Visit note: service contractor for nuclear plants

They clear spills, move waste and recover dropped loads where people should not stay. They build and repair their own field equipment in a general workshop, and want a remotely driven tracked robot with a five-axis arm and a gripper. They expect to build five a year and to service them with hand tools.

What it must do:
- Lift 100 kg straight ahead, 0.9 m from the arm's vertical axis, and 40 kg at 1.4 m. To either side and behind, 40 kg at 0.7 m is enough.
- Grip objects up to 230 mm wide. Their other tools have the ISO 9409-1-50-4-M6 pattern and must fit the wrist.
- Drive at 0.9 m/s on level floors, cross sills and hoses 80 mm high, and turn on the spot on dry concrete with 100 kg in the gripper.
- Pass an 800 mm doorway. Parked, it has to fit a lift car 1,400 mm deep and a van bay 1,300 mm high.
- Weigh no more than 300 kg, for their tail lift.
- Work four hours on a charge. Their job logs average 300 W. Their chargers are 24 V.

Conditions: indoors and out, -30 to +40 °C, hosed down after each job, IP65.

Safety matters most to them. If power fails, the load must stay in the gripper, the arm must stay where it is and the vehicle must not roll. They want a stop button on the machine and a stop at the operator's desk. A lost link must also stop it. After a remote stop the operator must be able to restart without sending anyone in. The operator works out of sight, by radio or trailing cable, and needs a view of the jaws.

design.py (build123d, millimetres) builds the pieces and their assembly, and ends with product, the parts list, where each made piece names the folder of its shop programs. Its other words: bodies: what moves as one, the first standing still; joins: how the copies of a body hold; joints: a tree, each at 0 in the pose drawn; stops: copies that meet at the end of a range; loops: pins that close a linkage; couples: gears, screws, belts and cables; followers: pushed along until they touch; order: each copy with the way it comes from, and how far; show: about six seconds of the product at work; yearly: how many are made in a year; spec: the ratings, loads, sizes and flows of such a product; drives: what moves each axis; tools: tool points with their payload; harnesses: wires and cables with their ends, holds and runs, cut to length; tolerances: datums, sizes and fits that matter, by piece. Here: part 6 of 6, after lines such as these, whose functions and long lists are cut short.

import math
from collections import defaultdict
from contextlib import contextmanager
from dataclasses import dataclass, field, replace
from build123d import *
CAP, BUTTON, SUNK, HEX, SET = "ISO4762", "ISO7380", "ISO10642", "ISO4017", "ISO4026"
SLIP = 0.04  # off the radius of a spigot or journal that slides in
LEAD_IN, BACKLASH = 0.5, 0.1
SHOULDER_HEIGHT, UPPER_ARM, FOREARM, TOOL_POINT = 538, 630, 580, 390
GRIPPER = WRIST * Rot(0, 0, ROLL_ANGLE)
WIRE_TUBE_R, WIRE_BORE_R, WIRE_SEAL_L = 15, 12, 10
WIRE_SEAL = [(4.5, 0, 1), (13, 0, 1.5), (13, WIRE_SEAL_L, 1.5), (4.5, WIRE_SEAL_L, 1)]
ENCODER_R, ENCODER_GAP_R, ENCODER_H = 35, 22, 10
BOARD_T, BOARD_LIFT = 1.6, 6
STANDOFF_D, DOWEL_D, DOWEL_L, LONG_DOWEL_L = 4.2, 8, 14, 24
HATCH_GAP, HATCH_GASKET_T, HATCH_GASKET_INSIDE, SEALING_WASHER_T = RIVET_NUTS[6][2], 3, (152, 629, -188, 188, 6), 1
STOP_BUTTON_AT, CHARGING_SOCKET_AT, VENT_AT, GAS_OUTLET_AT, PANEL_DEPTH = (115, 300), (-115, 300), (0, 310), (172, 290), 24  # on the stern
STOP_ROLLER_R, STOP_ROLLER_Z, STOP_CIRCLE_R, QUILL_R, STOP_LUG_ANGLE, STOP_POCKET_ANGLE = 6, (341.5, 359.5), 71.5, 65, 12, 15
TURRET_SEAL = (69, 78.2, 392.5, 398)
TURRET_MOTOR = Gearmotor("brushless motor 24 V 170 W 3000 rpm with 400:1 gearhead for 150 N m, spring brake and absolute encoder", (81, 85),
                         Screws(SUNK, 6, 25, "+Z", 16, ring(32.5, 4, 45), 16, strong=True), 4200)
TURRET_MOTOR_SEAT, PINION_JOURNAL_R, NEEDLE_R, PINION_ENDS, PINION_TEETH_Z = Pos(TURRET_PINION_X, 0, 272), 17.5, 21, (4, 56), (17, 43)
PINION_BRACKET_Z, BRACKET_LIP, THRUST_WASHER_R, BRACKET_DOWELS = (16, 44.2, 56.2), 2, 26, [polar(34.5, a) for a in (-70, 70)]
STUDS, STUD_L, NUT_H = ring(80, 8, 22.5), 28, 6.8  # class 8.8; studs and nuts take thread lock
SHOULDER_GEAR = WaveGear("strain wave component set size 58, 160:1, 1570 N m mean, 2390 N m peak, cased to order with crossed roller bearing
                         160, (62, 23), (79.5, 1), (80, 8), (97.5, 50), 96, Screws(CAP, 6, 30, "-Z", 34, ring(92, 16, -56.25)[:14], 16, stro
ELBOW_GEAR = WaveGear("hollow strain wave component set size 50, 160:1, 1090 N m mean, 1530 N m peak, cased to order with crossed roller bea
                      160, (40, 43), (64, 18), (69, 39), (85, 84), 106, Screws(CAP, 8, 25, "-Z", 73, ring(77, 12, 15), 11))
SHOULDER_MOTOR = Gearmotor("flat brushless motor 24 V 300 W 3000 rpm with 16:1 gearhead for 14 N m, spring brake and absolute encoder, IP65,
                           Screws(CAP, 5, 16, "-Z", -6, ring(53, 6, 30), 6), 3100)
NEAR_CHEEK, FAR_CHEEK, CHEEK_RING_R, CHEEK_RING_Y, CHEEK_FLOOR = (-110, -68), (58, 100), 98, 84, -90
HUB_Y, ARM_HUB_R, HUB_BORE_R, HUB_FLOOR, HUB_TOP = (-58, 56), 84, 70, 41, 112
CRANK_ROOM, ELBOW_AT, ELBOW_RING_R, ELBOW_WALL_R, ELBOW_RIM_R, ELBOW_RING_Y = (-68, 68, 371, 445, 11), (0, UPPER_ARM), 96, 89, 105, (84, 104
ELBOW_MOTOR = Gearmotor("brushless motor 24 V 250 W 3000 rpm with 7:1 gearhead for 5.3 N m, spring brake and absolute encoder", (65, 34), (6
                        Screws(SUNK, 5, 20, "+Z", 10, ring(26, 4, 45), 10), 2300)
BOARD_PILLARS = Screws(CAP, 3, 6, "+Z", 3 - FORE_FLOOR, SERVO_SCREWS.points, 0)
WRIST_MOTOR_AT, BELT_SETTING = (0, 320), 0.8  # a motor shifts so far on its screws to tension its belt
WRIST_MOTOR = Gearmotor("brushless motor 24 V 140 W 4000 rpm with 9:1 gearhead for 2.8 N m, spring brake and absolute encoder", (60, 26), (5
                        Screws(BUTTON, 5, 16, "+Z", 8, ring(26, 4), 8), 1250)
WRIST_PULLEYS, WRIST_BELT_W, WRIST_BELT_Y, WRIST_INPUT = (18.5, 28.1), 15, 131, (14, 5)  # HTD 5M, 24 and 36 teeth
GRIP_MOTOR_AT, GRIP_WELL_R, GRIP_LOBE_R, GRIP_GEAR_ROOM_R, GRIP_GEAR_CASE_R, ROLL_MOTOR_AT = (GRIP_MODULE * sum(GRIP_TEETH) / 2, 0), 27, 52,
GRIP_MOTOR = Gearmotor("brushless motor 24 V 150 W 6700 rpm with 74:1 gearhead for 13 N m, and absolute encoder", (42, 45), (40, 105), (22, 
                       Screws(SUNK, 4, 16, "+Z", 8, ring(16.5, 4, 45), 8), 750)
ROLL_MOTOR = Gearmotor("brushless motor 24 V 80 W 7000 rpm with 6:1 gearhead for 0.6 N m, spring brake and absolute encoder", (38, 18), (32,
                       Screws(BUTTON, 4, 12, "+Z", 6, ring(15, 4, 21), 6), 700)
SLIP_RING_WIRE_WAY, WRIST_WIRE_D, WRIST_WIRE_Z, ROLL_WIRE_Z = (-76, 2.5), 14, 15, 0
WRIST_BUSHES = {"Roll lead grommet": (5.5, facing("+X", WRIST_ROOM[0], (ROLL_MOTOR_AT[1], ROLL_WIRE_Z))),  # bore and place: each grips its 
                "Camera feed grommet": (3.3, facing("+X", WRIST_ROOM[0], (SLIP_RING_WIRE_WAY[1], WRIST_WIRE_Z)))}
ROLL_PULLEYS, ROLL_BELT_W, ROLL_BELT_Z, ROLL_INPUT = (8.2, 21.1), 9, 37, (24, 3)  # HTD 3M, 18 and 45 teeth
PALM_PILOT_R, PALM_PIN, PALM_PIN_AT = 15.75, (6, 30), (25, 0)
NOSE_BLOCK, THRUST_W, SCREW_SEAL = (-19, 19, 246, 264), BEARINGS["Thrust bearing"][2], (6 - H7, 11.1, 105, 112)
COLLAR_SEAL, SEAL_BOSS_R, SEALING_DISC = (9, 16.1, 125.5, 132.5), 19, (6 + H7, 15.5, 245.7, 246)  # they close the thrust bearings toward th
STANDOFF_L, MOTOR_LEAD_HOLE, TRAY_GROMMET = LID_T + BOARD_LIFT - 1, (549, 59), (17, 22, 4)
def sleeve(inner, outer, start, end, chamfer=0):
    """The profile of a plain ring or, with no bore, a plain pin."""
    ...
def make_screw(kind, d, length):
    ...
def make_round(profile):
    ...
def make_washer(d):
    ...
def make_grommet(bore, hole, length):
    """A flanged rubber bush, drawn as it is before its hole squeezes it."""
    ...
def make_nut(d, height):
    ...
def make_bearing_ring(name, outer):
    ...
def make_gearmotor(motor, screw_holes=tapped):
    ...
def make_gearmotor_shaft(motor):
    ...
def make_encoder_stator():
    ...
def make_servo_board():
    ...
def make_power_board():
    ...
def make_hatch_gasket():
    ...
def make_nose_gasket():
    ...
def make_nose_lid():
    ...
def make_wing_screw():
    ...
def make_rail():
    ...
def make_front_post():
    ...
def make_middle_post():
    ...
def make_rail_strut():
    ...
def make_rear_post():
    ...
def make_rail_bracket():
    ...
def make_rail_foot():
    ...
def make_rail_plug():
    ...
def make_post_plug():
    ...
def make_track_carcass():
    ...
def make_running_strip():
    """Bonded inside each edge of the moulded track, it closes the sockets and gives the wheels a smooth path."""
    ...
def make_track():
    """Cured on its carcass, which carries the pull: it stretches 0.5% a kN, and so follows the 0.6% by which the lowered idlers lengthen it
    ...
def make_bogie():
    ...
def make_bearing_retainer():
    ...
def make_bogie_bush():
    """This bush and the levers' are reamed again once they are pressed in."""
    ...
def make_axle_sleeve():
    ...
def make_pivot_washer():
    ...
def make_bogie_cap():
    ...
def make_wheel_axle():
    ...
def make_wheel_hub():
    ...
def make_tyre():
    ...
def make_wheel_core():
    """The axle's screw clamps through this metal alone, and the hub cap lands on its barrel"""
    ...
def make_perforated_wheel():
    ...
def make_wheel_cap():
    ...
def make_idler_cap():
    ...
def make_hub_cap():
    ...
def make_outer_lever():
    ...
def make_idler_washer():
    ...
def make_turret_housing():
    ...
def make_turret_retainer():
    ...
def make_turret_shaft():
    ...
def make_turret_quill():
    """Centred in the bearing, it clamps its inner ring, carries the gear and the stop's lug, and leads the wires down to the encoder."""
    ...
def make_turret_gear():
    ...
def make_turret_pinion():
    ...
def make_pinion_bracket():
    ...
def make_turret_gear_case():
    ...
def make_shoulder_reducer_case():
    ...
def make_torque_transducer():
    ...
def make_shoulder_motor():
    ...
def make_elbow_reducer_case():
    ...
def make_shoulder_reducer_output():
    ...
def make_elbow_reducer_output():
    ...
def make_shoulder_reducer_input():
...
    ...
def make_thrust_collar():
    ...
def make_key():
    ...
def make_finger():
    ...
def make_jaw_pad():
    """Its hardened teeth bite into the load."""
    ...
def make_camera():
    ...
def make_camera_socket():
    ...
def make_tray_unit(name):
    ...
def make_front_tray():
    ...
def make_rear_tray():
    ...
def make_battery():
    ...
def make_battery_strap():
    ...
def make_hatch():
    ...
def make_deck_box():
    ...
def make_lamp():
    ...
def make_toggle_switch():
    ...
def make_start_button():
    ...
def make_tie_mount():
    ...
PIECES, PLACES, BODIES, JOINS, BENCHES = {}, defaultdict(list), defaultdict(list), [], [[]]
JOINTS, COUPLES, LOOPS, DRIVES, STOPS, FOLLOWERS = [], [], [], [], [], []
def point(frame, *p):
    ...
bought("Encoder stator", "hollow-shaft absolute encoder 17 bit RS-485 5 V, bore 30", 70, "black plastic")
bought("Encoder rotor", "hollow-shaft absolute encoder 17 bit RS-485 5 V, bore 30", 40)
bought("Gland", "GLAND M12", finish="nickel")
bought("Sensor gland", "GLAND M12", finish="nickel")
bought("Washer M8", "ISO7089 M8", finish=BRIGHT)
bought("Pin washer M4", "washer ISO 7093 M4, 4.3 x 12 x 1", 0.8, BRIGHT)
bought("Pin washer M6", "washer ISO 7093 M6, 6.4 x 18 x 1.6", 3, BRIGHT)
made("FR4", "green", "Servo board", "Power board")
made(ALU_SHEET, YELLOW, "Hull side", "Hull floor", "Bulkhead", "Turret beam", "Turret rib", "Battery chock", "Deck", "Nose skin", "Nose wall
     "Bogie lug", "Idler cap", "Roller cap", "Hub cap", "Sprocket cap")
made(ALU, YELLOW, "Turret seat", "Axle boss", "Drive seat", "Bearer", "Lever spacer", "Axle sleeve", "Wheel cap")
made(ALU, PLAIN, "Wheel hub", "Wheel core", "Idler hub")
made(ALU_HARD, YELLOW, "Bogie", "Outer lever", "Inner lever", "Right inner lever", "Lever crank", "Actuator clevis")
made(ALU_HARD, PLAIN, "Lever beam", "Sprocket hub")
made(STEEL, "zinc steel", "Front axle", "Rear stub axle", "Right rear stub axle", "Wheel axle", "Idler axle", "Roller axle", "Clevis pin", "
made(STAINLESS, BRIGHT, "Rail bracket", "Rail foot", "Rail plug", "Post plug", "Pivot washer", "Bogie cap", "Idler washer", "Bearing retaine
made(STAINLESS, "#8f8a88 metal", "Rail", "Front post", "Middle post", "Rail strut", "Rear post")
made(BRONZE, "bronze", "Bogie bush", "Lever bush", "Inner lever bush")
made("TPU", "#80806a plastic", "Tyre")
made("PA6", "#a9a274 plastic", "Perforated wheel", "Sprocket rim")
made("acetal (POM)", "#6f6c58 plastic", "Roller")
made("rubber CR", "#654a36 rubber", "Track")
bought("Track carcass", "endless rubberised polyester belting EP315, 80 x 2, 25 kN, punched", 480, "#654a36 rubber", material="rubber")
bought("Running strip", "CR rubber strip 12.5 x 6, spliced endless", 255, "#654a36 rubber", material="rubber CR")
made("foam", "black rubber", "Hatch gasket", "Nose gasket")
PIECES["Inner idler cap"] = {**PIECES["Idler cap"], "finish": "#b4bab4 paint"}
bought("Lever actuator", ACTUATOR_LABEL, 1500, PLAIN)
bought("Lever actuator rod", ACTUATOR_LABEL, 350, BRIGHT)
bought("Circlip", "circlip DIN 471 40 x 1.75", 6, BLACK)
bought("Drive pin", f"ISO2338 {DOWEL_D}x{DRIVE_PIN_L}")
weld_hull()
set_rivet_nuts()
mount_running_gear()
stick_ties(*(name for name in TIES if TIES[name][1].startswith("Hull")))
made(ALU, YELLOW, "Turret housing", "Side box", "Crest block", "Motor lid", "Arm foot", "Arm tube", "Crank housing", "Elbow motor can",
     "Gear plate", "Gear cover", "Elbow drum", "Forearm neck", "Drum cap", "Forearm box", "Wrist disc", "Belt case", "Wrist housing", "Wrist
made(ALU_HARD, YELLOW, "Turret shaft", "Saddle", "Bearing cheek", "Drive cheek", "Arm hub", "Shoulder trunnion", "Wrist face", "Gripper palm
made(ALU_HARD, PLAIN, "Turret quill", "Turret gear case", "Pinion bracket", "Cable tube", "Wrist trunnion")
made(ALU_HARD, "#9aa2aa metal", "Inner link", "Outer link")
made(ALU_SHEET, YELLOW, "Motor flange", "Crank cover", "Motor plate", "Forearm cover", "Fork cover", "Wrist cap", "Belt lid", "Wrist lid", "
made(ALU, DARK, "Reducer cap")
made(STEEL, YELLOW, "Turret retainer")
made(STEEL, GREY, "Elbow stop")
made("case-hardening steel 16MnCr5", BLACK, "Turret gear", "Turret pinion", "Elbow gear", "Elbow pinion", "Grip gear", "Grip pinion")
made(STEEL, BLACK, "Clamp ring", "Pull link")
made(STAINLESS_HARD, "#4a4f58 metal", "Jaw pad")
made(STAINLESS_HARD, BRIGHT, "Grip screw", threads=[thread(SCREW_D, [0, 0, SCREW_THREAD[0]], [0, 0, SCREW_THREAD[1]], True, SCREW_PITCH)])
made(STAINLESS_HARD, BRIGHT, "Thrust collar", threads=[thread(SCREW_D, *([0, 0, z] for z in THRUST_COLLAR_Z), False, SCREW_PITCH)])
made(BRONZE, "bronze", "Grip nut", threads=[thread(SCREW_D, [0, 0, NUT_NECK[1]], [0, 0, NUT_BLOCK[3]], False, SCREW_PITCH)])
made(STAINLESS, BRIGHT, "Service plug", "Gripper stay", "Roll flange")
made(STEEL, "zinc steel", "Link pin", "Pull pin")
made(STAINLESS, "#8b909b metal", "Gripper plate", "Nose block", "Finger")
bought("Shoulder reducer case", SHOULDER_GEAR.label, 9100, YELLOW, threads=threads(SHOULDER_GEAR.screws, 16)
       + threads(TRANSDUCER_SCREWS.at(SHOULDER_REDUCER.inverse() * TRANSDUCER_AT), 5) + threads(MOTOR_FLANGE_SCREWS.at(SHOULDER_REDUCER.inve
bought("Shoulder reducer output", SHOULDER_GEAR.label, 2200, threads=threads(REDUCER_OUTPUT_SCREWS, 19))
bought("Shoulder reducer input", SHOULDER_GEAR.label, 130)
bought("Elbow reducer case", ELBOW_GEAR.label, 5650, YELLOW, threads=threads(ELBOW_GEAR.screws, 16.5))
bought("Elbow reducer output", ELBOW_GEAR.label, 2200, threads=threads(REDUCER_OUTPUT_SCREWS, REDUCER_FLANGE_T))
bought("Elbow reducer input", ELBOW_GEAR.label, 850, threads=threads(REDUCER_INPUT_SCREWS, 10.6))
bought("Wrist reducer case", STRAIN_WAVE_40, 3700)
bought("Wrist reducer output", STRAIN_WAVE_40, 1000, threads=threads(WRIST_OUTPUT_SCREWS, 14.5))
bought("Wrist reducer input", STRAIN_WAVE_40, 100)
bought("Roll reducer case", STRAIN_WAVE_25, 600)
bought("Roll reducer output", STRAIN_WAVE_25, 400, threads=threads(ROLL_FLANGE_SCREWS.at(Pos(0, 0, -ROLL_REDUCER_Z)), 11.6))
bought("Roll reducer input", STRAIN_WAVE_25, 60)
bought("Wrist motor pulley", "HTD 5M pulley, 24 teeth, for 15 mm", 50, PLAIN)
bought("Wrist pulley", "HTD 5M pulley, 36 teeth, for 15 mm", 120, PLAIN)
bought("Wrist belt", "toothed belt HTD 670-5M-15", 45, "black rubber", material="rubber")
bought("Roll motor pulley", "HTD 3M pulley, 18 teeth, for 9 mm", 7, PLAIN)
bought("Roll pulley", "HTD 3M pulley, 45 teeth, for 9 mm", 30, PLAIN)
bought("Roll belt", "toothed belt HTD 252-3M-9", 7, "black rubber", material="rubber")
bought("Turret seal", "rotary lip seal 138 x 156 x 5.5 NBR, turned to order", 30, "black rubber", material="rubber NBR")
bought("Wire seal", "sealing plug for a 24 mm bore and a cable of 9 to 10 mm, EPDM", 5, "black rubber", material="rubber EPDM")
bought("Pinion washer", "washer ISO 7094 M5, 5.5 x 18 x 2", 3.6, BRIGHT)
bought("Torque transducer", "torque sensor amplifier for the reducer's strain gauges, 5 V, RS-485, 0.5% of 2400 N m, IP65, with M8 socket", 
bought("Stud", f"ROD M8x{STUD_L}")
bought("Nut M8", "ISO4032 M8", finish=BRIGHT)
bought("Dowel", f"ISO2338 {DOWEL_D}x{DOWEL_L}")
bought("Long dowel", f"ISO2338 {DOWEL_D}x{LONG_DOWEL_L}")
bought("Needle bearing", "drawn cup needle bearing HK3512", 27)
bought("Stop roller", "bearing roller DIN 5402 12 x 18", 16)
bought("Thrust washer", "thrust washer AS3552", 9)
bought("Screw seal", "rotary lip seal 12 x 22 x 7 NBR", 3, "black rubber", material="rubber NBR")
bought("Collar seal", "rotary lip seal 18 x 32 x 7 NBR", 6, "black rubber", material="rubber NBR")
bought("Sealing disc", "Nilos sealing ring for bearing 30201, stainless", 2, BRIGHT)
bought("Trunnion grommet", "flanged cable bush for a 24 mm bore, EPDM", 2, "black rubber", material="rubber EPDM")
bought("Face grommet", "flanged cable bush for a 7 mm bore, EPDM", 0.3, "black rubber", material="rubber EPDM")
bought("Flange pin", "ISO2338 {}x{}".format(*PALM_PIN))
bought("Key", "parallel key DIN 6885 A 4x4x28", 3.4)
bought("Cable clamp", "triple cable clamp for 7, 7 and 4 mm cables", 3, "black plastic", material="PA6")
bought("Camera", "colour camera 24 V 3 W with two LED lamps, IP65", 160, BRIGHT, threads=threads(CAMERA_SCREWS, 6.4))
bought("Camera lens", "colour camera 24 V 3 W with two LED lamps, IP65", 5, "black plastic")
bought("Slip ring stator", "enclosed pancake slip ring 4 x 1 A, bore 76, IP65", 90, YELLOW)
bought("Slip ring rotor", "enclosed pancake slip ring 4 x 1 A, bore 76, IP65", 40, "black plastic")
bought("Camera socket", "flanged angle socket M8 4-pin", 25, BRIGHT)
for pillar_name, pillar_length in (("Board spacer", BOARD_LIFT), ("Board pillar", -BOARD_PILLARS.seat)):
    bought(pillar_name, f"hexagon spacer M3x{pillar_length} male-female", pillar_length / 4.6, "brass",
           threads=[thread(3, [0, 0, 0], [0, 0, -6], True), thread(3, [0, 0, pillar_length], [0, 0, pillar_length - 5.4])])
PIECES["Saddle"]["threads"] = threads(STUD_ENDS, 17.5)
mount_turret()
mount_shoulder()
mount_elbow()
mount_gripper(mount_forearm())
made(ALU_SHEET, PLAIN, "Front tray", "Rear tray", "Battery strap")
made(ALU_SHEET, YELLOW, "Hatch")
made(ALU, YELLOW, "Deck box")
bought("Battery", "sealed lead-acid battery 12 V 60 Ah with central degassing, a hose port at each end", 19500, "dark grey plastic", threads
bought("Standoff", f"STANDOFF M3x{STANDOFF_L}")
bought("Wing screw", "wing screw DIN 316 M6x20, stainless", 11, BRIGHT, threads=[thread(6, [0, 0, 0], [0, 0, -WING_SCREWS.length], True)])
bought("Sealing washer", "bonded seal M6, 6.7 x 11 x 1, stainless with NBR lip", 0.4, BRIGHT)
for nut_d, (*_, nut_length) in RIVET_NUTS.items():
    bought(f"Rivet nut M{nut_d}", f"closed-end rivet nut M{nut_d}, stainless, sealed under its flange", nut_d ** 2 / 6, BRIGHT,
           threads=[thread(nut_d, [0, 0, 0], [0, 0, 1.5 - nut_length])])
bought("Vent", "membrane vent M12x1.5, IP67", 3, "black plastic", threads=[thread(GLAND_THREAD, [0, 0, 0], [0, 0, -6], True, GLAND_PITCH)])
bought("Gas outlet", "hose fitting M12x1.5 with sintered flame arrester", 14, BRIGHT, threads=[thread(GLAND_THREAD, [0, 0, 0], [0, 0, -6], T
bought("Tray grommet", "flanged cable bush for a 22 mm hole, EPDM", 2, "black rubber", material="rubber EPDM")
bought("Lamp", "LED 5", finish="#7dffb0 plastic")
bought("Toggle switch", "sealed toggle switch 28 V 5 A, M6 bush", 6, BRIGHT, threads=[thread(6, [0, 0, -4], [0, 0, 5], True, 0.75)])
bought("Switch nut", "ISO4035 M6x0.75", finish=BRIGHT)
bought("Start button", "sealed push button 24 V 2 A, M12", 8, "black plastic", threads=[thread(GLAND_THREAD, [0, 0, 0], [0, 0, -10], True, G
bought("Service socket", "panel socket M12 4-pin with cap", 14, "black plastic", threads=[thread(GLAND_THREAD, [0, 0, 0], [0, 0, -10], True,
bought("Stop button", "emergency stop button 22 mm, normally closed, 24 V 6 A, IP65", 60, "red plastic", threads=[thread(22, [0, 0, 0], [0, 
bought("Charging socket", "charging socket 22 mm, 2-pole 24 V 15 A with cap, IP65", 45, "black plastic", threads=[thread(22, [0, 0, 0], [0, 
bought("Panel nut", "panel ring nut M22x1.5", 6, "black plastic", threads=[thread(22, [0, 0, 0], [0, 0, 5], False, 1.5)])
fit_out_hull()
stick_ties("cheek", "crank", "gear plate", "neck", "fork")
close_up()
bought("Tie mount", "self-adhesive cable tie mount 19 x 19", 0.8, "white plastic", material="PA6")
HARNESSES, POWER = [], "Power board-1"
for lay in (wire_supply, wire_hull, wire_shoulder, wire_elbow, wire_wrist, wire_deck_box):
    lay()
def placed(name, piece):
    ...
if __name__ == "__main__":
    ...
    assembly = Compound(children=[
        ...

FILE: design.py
        *placed("Tyre", make_tyre()),  # Tyre
        *placed("Inner idler cap", make_idler_cap()),  # Inner idler cap
        *placed("Countersunk screw M4x10, thread lock", make_screw(SUNK, 4, 10)),  # Countersunk screw M4x10, thread lock
        *placed("Idler cap", make_idler_cap()),  # Idler cap
        *placed("Bogie", make_bogie()),  # Bogie
        *placed("Bogie bush", make_bogie_bush()),  # Bogie bush
        *placed("Wheel bearing inner", make_bearing_ring("Wheel bearing", outer=False)),  # Wheel bearing inner
        *placed("Wheel bearing outer", make_bearing_ring("Wheel bearing", outer=True)),  # Wheel bearing outer
        *placed("Bearing retainer", make_bearing_retainer()),  # Bearing retainer
        *placed("Countersunk screw M3x10, thread lock", make_screw(SUNK, 3, 10)),  # Countersunk screw M3x10, thread lock
        *placed("Wheel axle", make_wheel_axle()),  # Wheel axle
        *placed("Wheel hub", make_wheel_hub()),  # Wheel hub
        *placed("Countersunk screw M8x25, thread lock", make_screw(SUNK, 8, 25)),  # Countersunk screw M8x25, thread lock
        *placed("Wheel cap", make_wheel_cap()),  # Wheel cap
        *placed("Axle sleeve", make_axle_sleeve()),  # Axle sleeve
        *placed("Outer lever", make_outer_lever()),  # Outer lever
        *placed("Countersunk screw M3x16, thread lock", make_screw(SUNK, 3, 16)),  # Countersunk screw M3x16, thread lock
        *placed("Idler washer", make_idler_washer()),  # Idler washer
        *placed("Hexagon bolt M10x30 10.9, thread lock", make_screw(HEX, 10, 30)),  # Hexagon bolt M10x30 10.9, thread lock
        *placed("Pivot washer", make_pivot_washer()),  # Pivot washer
        *placed("Hexagon bolt M10x20, thread lock", make_screw(HEX, 10, 20)),  # Hexagon bolt M10x20, thread lock
        *placed("Perforated wheel", make_perforated_wheel()),  # Perforated wheel
        *placed("Wheel core", make_wheel_core()),  # Wheel core
        *placed("Hub cap", make_hub_cap()),  # Hub cap
        *placed("Button screw M4x25, thread lock", make_screw(BUTTON, 4, 25)),  # Button screw M4x25, thread lock
        *placed("Button screw M4x12, thread lock", make_screw(BUTTON, 4, 12)),  # Button screw M4x12, thread lock
        *placed("Bogie cap", make_bogie_cap()),  # Bogie cap
        *placed("Countersunk screw M10x25, thread lock", make_screw(SUNK, 10, 25)),  # Countersunk screw M10x25, thread lock
        *placed("Track", make_track()),  # Track
        *placed("Track carcass", make_track_carcass()),  # Track carcass
        *placed("Running strip", make_running_strip()),  # Running strip
        *placed("Rail", make_rail()),  # Rail
        *placed("Front post", make_front_post()),  # Front post
        *placed("Middle post", make_middle_post()),  # Middle post
        *placed("Rear post", make_rear_post()),  # Rear post
        *placed("Rail strut", make_rail_strut()),  # Rail strut
        *placed("Post plug", make_post_plug()),  # Post plug
        *placed("Rail bracket", make_rail_bracket()),  # Rail bracket
        *placed("Rail foot", make_rail_foot()),  # Rail foot
        *placed("Rail plug", make_rail_plug()),  # Rail plug
        *placed("Button screw M6x16, thread lock", make_screw(BUTTON, 6, 16)),  # Button screw M6x16, thread lock
        *placed("Cap screw M8x20 12.9, thread lock", make_screw(CAP, 8, 20)),  # Cap screw M8x20 12.9, thread lock
        *placed("Tie mount", make_tie_mount()),  # Tie mount
        *placed("Turret shaft", make_turret_shaft()),  # Turret shaft
        *placed("Turret retainer", make_turret_retainer()),  # Turret retainer
        *placed("Turret seal", make_round(sleeve(*TURRET_SEAL))),  # Turret seal
        *placed("Turret bearing inner", make_bearing_ring("Turret bearing", outer=False)),  # Turret bearing inner
        *placed("Turret bearing outer", make_bearing_ring("Turret bearing", outer=True)),  # Turret bearing outer
        *placed("Turret housing", make_turret_housing()),  # Turret housing
        *placed("Stop roller", make_round(sleeve(0, STOP_ROLLER_R, *STOP_ROLLER_Z, LEAD_IN))),  # Stop roller
        *placed("Cap screw M5x16 12.9, thread lock", make_screw(CAP, 5, 16)),  # Cap screw M5x16 12.9, thread lock
        *placed("Turret quill", make_turret_quill()),  # Turret quill
        *placed("Turret gear", make_turret_gear()),  # Turret gear
        *placed("Cap screw M8x80 12.9, thread lock", make_screw(CAP, 8, 80)),  # Cap screw M8x80 12.9, thread lock
        *placed("Turret gear case", make_turret_gear_case()),  # Turret gear case
        *placed("Needle bearing", make_round(sleeve(PINION_JOURNAL_R, NEEDLE_R, 0, 12, LEAD_IN))),  # Needle bearing
        *placed("Turret motor", make_gearmotor(TURRET_MOTOR)),  # Turret motor
        *placed("Turret motor shaft", make_gearmotor_shaft(TURRET_MOTOR)),  # Turret motor shaft
        *placed("Countersunk screw M6x25 10.9, thread lock", make_screw(SUNK, 6, 25)),  # Countersunk screw M6x25 10.9, thread lock
        *placed("Thrust washer", make_round(sleeve(PINION_JOURNAL_R + SLIP, THRUST_WASHER_R, 0, 1))),  # Thrust washer
        *placed("Turret pinion", make_turret_pinion()),  # Turret pinion
        *placed("Pinion bracket", make_pinion_bracket()),  # Pinion bracket
        *placed("Cap screw M6x50 12.9, thread lock", make_screw(CAP, 6, 50)),  # Cap screw M6x50 12.9, thread lock
        *placed("Cap screw M8x70 12.9, thread lock", make_screw(CAP, 8, 70)),  # Cap screw M8x70 12.9, thread lock
        *placed("Encoder stator", make_encoder_stator()),  # Encoder stator
        *placed("Encoder rotor", make_round(sleeve(WIRE_TUBE_R, ENCODER_GAP_R, 0.5, ENCODER_H))),  # Encoder rotor
        *placed("Cap screw M3x14, thread lock", make_screw(CAP, 3, 14)),  # Cap screw M3x14, thread lock
        *placed("Hexagon bolt M8x25, thread lock", make_screw(HEX, 8, 25)),  # Hexagon bolt M8x25, thread lock
        *placed("Drive cheek", make_drive_cheek()),  # Drive cheek
        *placed("Shoulder reducer case", make_shoulder_reducer_case()),  # Shoulder reducer case
        *placed("Shoulder reducer output", make_shoulder_reducer_output()),  # Shoulder reducer output
        *placed("Shoulder reducer input", make_shoulder_reducer_input()),  # Shoulder reducer input
        *placed("Cap screw M6x30 12.9, thread lock", make_screw(CAP, 6, 30)),  # Cap screw M6x30 12.9, thread lock
        *placed("Cap screw M8x25 12.9, thread lock", make_screw(CAP, 8, 25)),  # Cap screw M8x25 12.9, thread lock
        *placed("Motor flange", make_motor_flange()),  # Motor flange
        *placed("Cap screw M4x25, thread lock", make_screw(CAP, 4, 25)),  # Cap screw M4x25, thread lock
        *placed("Arm hub", make_arm_hub()),  # Arm hub
        *placed("Arm foot", make_arm_foot()),  # Arm foot
        *placed("Cap screw M10x35 12.9, thread lock", make_screw(CAP, 10, 35)),  # Cap screw M10x35 12.9, thread lock
        *placed("Crank housing", make_crank_housing()),  # Crank housing
        *placed("Wire seal", make_round(WIRE_SEAL)),  # Wire seal
        *placed("Arm tube", make_arm_tube()),  # Arm tube
        *placed("Clamp ring", make_clamp_ring()),  # Clamp ring
        *placed("Cap screw M10x30 12.9, thread lock", make_screw(CAP, 10, 30)),  # Cap screw M10x30 12.9, thread lock
        *placed("Reducer cap", make_reducer_cap()),  # Reducer cap
        *placed("Cap screw M4x8, thread lock", make_screw(CAP, 4, 8)),  # Cap screw M4x8, thread lock
        *placed("Button screw M4x6, thread lock", make_screw(BUTTON, 4, 6)),  # Button screw M4x6, thread lock
        *placed("Shoulder trunnion", make_shoulder_trunnion()),  # Shoulder trunnion
        *placed("Countersunk screw M5x16, thread lock", make_screw(SUNK, 5, 16)),  # Countersunk screw M5x16, thread lock
        *placed("Shoulder bearing inner", make_bearing_ring("Shoulder bearing", outer=False)),  # Shoulder bearing inner
        *placed("Shoulder bearing outer", make_bearing_ring("Shoulder bearing", outer=True)),  # Shoulder bearing outer
        *placed("Bearing cheek", make_bearing_cheek()),  # Bearing cheek
        *placed("Saddle", make_saddle()),  # Saddle
        *placed("Long dowel", make_round(sleeve(0, DOWEL_D / 2, 0, LONG_DOWEL_L, 0.8))),  # Long dowel
        *placed("Cap screw M10x45 12.9, thread lock", make_screw(CAP, 10, 45)),  # Cap screw M10x45 12.9, thread lock
        *placed("Cap screw M8x35 12.9, thread lock", make_screw(CAP, 8, 35)),  # Cap screw M8x35 12.9, thread lock
        *placed("Stud", make_round(sleeve(0, 4, -STUD_L, 0, 0.6))),  # Stud
        *placed("Nut M8", make_nut(8, NUT_H)),  # Nut M8
        *placed("Torque transducer", make_torque_transducer()),  # Torque transducer
        *placed("Cap screw M3x16, thread lock", make_screw(CAP, 3, 16)),  # Cap screw M3x16, thread lock
        *placed("Shoulder motor", make_shoulder_motor()),  # Shoulder motor
        *placed("Shoulder motor shaft", make_gearmotor_shaft(SHOULDER_MOTOR)),  # Shoulder motor shaft
        *placed("Board spacer", make_pillar(BOARD_LIFT)),  # Board spacer
        *placed("Servo board", make_servo_board()),  # Servo board
        *placed("Cap screw M3x6, thread lock", make_screw(CAP, 3, 6)),  # Cap screw M3x6, thread lock
        *placed("Crest block", make_crest_block()),  # Crest block
        *placed("Cap screw M4x16, thread lock", make_screw(CAP, 4, 16)),  # Cap screw M4x16, thread lock
        *placed("Elbow reducer case", make_elbow_reducer_case()),  # Elbow reducer case
        *placed("Elbow reducer output", make_elbow_reducer_output()),  # Elbow reducer output
        *placed("Elbow reducer input", make_elbow_reducer_input()),  # Elbow reducer input
        *placed("Elbow motor", make_gearmotor(ELBOW_MOTOR)),  # Elbow motor
        *placed("Elbow motor shaft", make_elbow_motor_shaft()),  # Elbow motor shaft

        *placed("Countersunk screw M5x20, thread lock", make_screw(SUNK, 5, 20)),  # Countersunk screw M5x20, thread lock
        *placed("Elbow pinion", make_elbow_pinion()),  # Elbow pinion
        *placed("Pinion washer", make_washer(5)),  # Pinion washer
        *placed("Elbow gear", make_elbow_gear()),  # Elbow gear
        *placed("Motor plate", make_motor_plate()),  # Motor plate
        *placed("Elbow motor can", make_elbow_motor_can()),  # Elbow motor can
        *placed("Button screw M4x8, thread lock", make_screw(BUTTON, 4, 8)),  # Button screw M4x8, thread lock
        *placed("Elbow stop", make_elbow_stop()),  # Elbow stop
        *placed("Cap screw M5x12, thread lock", make_screw(CAP, 5, 12)),  # Cap screw M5x12, thread lock
        *placed("Cap screw M4x10, thread lock", make_screw(CAP, 4, 10)),  # Cap screw M4x10, thread lock
        *placed("Gear plate", make_gear_plate()),  # Gear plate
        *placed("Countersunk screw M4x16, thread lock", make_screw(SUNK, 4, 16)),  # Countersunk screw M4x16, thread lock
        *placed("Elbow drum", make_elbow_drum()),  # Elbow drum
        *placed("Forearm neck", make_forearm_neck()),  # Forearm neck
        *placed("Cable tube", make_cable_tube()),  # Cable tube
        *placed("Button screw M4x10, thread lock", make_screw(BUTTON, 4, 10)),  # Button screw M4x10, thread lock
        *placed("Forearm box", make_forearm_box()),  # Forearm box
        *placed("Belt case", make_belt_case()),  # Belt case
        *placed("Wrist reducer case", make_wrist_reducer_case()),  # Wrist reducer case
        *placed("Wrist reducer output", make_wrist_reducer_output()),  # Wrist reducer output
        *placed("Wrist reducer input", make_wrist_reducer_input()),  # Wrist reducer input
        *placed("Cap screw M6x25 12.9, thread lock", make_screw(CAP, 6, 25)),  # Cap screw M6x25 12.9, thread lock
        *placed("Wrist motor", make_gearmotor(WRIST_MOTOR)),  # Wrist motor
        *placed("Wrist motor shaft", make_gearmotor_shaft(WRIST_MOTOR)),  # Wrist motor shaft
        *placed("Button screw M5x16, thread lock", make_screw(BUTTON, 5, 16)),  # Button screw M5x16, thread lock
        *placed("Wrist housing", make_wrist_housing()),  # Wrist housing
        *placed("Wrist trunnion", make_wrist_trunnion()),  # Wrist trunnion
        *placed("Wrist bearing inner", make_bearing_ring("Wrist bearing", outer=False)),  # Wrist bearing inner
        *placed("Wrist bearing outer", make_bearing_ring("Wrist bearing", outer=True)),  # Wrist bearing outer
        *placed("Wrist motor pulley", make_pulley(WRIST_PULLEYS[0], WRIST_BELT_W, WRIST_MOTOR.keyed, flanged=True)),  # Wrist motor pulley
        *placed("Wrist belt", make_belt(WRIST_PULLEYS, FOREARM - WRIST_MOTOR_AT[1], WRIST_BELT_W, 1.7)),  # Wrist belt
        *placed("Wrist pulley", make_pulley(WRIST_PULLEYS[1], WRIST_BELT_W, WRIST_INPUT, flanged=False)),  # Wrist pulley
        *placed("Trunnion grommet", make_grommet(20, 2 * WIRE_BORE_R, 8)),  # Trunnion grommet
        *placed("Board pillar", make_pillar(-BOARD_PILLARS.seat)),  # Board pillar
        *placed("Roll lead grommet", make_grommet(WRIST_BUSHES["Roll lead grommet"][0], WRIST_WIRE_D, 8)),  # Roll lead grommet
        *placed("Camera feed grommet", make_grommet(WRIST_BUSHES["Camera feed grommet"][0], WRIST_WIRE_D, 8)),  # Camera feed grommet
        *placed("Grip motor", make_gearmotor(GRIP_MOTOR)),  # Grip motor
        *placed("Grip motor shaft", make_gearmotor_shaft(GRIP_MOTOR)),  # Grip motor shaft
        *placed("Roll motor", make_gearmotor(ROLL_MOTOR)),  # Roll motor
        *placed("Roll motor shaft", make_gearmotor_shaft(ROLL_MOTOR)),  # Roll motor shaft
        *placed("Roll motor can", make_roll_motor_can()),  # Roll motor can
        *placed("Roll motor pulley", make_pulley(ROLL_PULLEYS[0], ROLL_BELT_W, ROLL_MOTOR.keyed, flanged=True)),  # Roll motor pulley
        *placed("Roll belt", make_belt(ROLL_PULLEYS, math.hypot(*ROLL_MOTOR_AT), ROLL_BELT_W, 1.2)),  # Roll belt
        *placed("Wrist face", make_wrist_face()),  # Wrist face
        *placed("Pulley cover", make_pulley_cover()),  # Pulley cover
        *placed("Face grommet", make_grommet(4, 7, 8)),  # Face grommet
        *placed("Roll reducer case", make_roll_reducer_case()),  # Roll reducer case
        *placed("Roll reducer output", make_roll_reducer_output()),  # Roll reducer output
        *placed("Roll reducer input", make_roll_reducer_input()),  # Roll reducer input
        *placed("Roll pulley", make_pulley(ROLL_PULLEYS[1], ROLL_BELT_W, ROLL_INPUT, flanged=False)),  # Roll pulley
        *placed("Roll flange", make_roll_flange()),  # Roll flange
        *placed("Roll bearing inner", make_bearing_ring("Roll bearing", outer=False)),  # Roll bearing inner
        *placed("Roll bearing outer", make_bearing_ring("Roll bearing", outer=True)),  # Roll bearing outer
        *placed("Cap screw M5x20 12.9, thread lock", make_screw(CAP, 5, 20)),  # Cap screw M5x20 12.9, thread lock
        *placed("Countersunk screw M4x16 10.9, thread lock", make_screw(SUNK, 4, 16)),  # Countersunk screw M4x16 10.9, thread lock
        *placed("Slip ring stator", make_slip_ring_stator()),  # Slip ring stator
        *placed("Slip ring rotor", make_slip_ring_rotor()),  # Slip ring rotor
        *placed("Cap screw M3x10, thread lock", make_screw(CAP, 3, 10)),  # Cap screw M3x10, thread lock
        *placed("Flange pin", make_round(sleeve(0, PALM_PIN[0] / 2, 0, PALM_PIN[1], 0.6))),  # Flange pin
        *placed("Gripper palm", make_gripper_palm()),  # Gripper palm
        *placed("Screw seal", make_round(sleeve(*SCREW_SEAL, LEAD_IN))),  # Screw seal
        *placed("Thrust bearing inner", make_bearing_ring("Thrust bearing", outer=False)),  # Thrust bearing inner
        *placed("Thrust bearing outer", make_bearing_ring("Thrust bearing", outer=True)),  # Thrust bearing outer
        *placed("Collar seal", make_round(sleeve(*COLLAR_SEAL, LEAD_IN))),  # Collar seal
        *placed("Sealing disc", make_round(sleeve(*SEALING_DISC))),  # Sealing disc
        *placed("Grip screw", make_grip_screw()),  # Grip screw
        *placed("Thrust collar", make_thrust_collar()),  # Thrust collar
        *placed("Set screw M4x5, thread lock", make_screw(SET, 4, 5)),  # Set screw M4x5, thread lock
        *placed("Key", make_key()),  # Key
        *placed("Grip gear", make_grip_gear()),  # Grip gear
        *placed("Grip pinion", make_grip_pinion()),  # Grip pinion
        *placed("Grip nut", make_grip_nut()),  # Grip nut
        *placed("Pull link", make_pull_link()),  # Pull link
        *placed("Pull pin", make_pull_pin()),  # Pull pin
        *placed("Pin washer M4", make_washer(4)),  # Pin washer M4
        *placed("Inner link", make_inner_link()),  # Inner link
        *placed("Nose block", make_nose_block()),  # Nose block
        *placed("Nose plug", make_nose_plug()),  # Nose plug
        *placed("Gripper plate", make_gripper_plate()),  # Gripper plate
        *placed("Camera", make_camera()),  # Camera
        *placed("Camera lens", make_round(sleeve(0, 8.5, 0, 3))),  # Camera lens
        *placed("Camera socket", make_camera_socket()),  # Camera socket
        *placed("Gripper stay", make_gripper_stay()),  # Gripper stay
        *placed("Cap screw M5x16, thread lock", make_screw(CAP, 5, 16)),  # Cap screw M5x16, thread lock
        *placed("Link pin", make_link_pin()),  # Link pin
        *placed("Outer link", make_outer_link()),  # Outer link
        *placed("Finger", make_finger()),  # Finger
        *placed("Jaw pad", make_jaw_pad()),  # Jaw pad
        *placed("Button screw M5x12, thread lock", make_screw(BUTTON, 5, 12)),  # Button screw M5x12, thread lock
        *placed("Front tray", make_front_tray()),  # Front tray
        *placed("Standoff", make_round(sleeve(1.5, STANDOFF_D / 2, 0, STANDOFF_L))),  # Standoff
        *placed("Controller", make_tray_unit("Controller")),  # Controller
        *placed("Cap screw M4x6, thread lock", make_screw(CAP, 4, 6)),  # Cap screw M4x6, thread lock
        *placed("Button screw M6x10, thread lock", make_screw(BUTTON, 6, 10)),  # Button screw M6x10, thread lock
        *placed("Rear tray", make_rear_tray()),  # Rear tray
        *placed("Tray grommet", make_grommet(*TRAY_GROMMET)),  # Tray grommet
        *placed("Power board", make_power_board()),  # Power board
        *placed("Traction amplifier", make_tray_unit("Traction amplifier")),  # Traction amplifier
        *placed("Contactor", make_tray_unit("Contactor")),  # Contactor
        *placed("Main fuse", make_tray_unit("Main fuse")),  # Main fuse
        *placed("Stop button", make_round([(0, -PANEL_DEPTH), (11, -PANEL_DEPTH), (11, 0), (15, 0), (15, 10), (9, 10), (9, 18), (20, 18), (20, 30, 5), (0, 30)])),  # Stop button
        *placed("Panel nut", make_round(sleeve(11, 14.5, 0, 5))),  # Panel nut
        *placed("Charging socket", make_round([(0, -PANEL_DEPTH), (11, -PANEL_DEPTH), (11, 0), (15, 0), (15, 18, 2), (0, 18)])),  # Charging socket
        *placed("Vent", make_round([(0, -6), (6, -6), (6, 0), (8.5, 0), (8.5, 7, 1.5), (0, 7)])),  # Vent
        *placed("Gas outlet", make_round([(2, -6), (6, -6), (6, 0), (8.5, 0), (8.5, 12, 1.5), (2, 12)])),  # Gas outlet
        *placed("Battery", make_battery()),  # Battery
        *placed("Hexagon bolt M6x12", make_screw(HEX, 6, 12)),  # Hexagon bolt M6x12
        *placed("Battery strap", make_battery_strap()),  # Battery strap
        *placed("Cap screw M6x70, thread lock", make_screw(CAP, 6, 70)),  # Cap screw M6x70, thread lock
        *placed("Hexagon bolt M6x10, thread lock", make_screw(HEX, 6, 10)),  # Hexagon bolt M6x10, thread lock
        *placed("Hatch gasket", make_hatch_gasket()),  # Hatch gasket
        *placed("Deck box", make_deck_box()),  # Deck box
        *placed("Lamp", make_lamp()),  # Lamp
        *placed("Toggle switch", make_toggle_switch()),  # Toggle switch
        *placed("Switch nut", make_nut(6, 3.2)),  # Switch nut
        *placed("Start button", make_start_button()),  # Start button
        *placed("Service socket", make_round([(0, -10), (6, -10), (6, 0), (10, 0), (10, 12, 1), (0, 12)])),  # Service socket
        *placed("Hatch", make_hatch()),  # Hatch
        *placed("Sealing washer", make_round(sleeve(3.35, 5.5, 0, SEALING_WASHER_T))),  # Sealing washer
        *placed("Wing screw", make_wing_screw()),  # Wing screw
        *placed("Nose gasket", make_nose_gasket()),  # Nose gasket
        *placed("Nose lid", make_nose_lid()),  # Nose lid
        *placed("Button screw M4x16, thread lock", make_screw(BUTTON, 4, 16)),  # Button screw M4x16, thread lock
        *placed("Cable clamp", make_cable_clamp()),  # Cable clamp
        *placed("Side box", make_side_box()),  # Side box
        *placed("Cap screw M4x50, thread lock", make_screw(CAP, 4, 50)),  # Cap screw M4x50, thread lock
        *placed("Service plug", make_service_plug()),  # Service plug
        *placed("Button screw M3x6, thread lock", make_screw(BUTTON, 3, 6)),  # Button screw M3x6, thread lock
        *placed("Motor lid", make_motor_lid()),  # Motor lid
        *placed("Crank cover", make_crank_cover()),  # Crank cover
        *placed("Button screw M5x8, thread lock", make_screw(BUTTON, 5, 8)),  # Button screw M5x8, thread lock
        *placed("Gear cover", make_gear_cover()),  # Gear cover
        *placed("Button screw M4x20, thread lock", make_screw(BUTTON, 4, 20)),  # Button screw M4x20, thread lock
        *placed("Drum cap", make_drum_cap()),  # Drum cap
        *placed("Belt lid", make_belt_lid()),  # Belt lid
        *placed("Button screw M3x8, thread lock", make_screw(BUTTON, 3, 8)),  # Button screw M3x8, thread lock
        *placed("Forearm cover", make_forearm_cover()),  # Forearm cover
        *placed("Fork cover", make_fork_cover()),  # Fork cover
        *placed("Wrist disc", make_wrist_disc()),  # Wrist disc
        *placed("Wrist cap", make_wrist_cap()),  # Wrist cap
        *placed("Countersunk screw M3x6, thread lock", make_screw(SUNK, 3, 6)),  # Countersunk screw M3x6, thread lock
        *placed("Wrist lid", make_wrist_lid()),  # Wrist lid
        *placed("Tail bearing inner", make_bearing_ring("Tail bearing", outer=False)),  # Tail bearing inner
        *placed("Tail bearing outer", make_bearing_ring("Tail bearing", outer=True)),  # Tail bearing outer
        *placed("Cap screw M3x30, thread lock", make_screw(CAP, 3, 30)),  # Cap screw M3x30, thread lock
        *placed("Wrist hood", make_wrist_hood()),  # Wrist hood
    ])

product = {
    "name": "Tracked mobile robot with a five-axis manipulator arm and gripper",
    "yearly": 5,
    "pieces": PIECES,
    "bodies": BODIES,
    "joins": JOINS,
    "joints": JOINTS,
    "stops": STOPS,
    "followers": FOLLOWERS,
    "loops": LOOPS,
    "couples": COUPLES,
    "drives": DRIVES,
    # The shoulder's torque sensor gives the arm's moment on the hull, moving or braked, and the controller stops the arm before that moment lifts the hull off
    # its end wheels. It weighs the load from it, and keeps it within this chart, which is at most 80% of what tips the robot; reach from the turret's axis:
    # all round, 100 kg to 0.5 m, 45 kg to 0.8 m, 20 kg to 1 m, 5 kg to 1.6 m; ahead with the idlers down, 100 kg to 1 m, 70 kg to 1.2 m, 45 kg to 1.6 m.
    "tools": [{"on": "Gripper palm-1", "at": point(GRIPPER, 0, 0, TOOL_POINT), "payload_kg": 100}],
    "order": BENCHES[0],
    "tolerances": {"Drive cheek": {"features": [{"at": [SHOULDER_GEAR.nose[0], CHEEK_RING_Y, 0], "size": "H7"}]},
                   "Arm hub": {"features": [{"at": [-HUB_BORE_R, 0, 0], "size": "H7"}]},
                   "Crank housing": {"features": [{"at": [ELBOW_GEAR.nose[0], sum(ELBOW_RING_Y) / 2, UPPER_ARM], "size": "H7"}]},
                   "together": [["Inner lever", "Lever beam"], ["Right inner lever", "Lever beam"], ["Pinion bracket", "Turret gear case"], ["Saddle", "Bearing cheek"], ["Saddle", "Drive cheek"],
                                ["Forearm box", "Belt case"]]},  # dowel holes are reamed through both, screwed together
    # Rails: 24 V from two 12 V 60 Ah batteries, with neither pole on the hull. TRACTION, through the 70 A fuse and one pole of the contactor,
    # feeds the traction amplifier, which draws 65 A at most: rated torque on both tracks up to 0.7 m/s. BAT, through the 20 A fuse, feeds the
    # power board. DRIVES, the same behind the other pole, feeds the hull bus and the arm bus through 15 A each; the controller shares 17 A among the axes.
    # +24V_LOGIC, 3 A behind the main switch, feeds controller and coil, and through 1.1 A +24V_AUX, which keeps the servo boards' logic and the camera
    # alive in a stop. PERMIT comes through the stop button, the controller's safety relay (the operator's stop, or a lost link), a latch and the controller's
    # enable. It feeds the coil, every gate driver and every brake's second switch, and the traction amplifier's torque-off: without it all bridges are off
    # and all brakes on, whatever the programs do. Only the stop button or the main switch drops the latch, which the start button resets; after any other
    # stop the operator restarts from afar. DRIVES_SENSE reads the contactor back.
    # Each servo board makes its own 12 V, 5 V and 3.3 V, and fuses +24V_FUSED for its brake and +24V_CAMERA.
    # Every motor is brushless, with a batteryless multi-turn absolute encoder on RS-485, so that levers, roll and grip need no homing.
    # Track motors, their brakes and encoders: traction amplifier, by "Track motor left" and "right".
    # Lever actuator and turret: the two servo boards on the front tray, by "Actuator lead", "Turret motor lead" and "Turret angle".
    # Shoulder, elbow and wrist: the servo board beside each, by its "motor lead" (with brake and encoder) and its "angle" lead; "Shoulder torque" for that sensor.
    # Roll and grip motors: two more boards in the forearm, by their "motor lead". Camera: the end of the arm bus, through the slip ring.
    "harnesses": HARNESSES,
    "show": [
        {"move": {"turret": -109, "shoulder": 20, "elbow": 125, "wrist": -70, "roll": 88}, "seconds": 2.5},
        {"move": {"grip": -30}, "seconds": 1},
        {"move": {"shoulder": -30, "elbow": 110, "wrist": -75}, "seconds": 1.5},
        {"move": {"turret": 0, "shoulder": 0, "elbow": 0, "wrist": 0, "roll": 0, "left sprocket": 360, "right sprocket": 360}, "seconds": 2},
        {"move": {"grip": 0}, "seconds": 1},
    ],
    "spec": {"grams": 260000, "volts": 24, "watts": 300, "run_hours": 4, "ip": 65, "use": "vehicle, outdoor", "celsius": [-30, 40]},
}
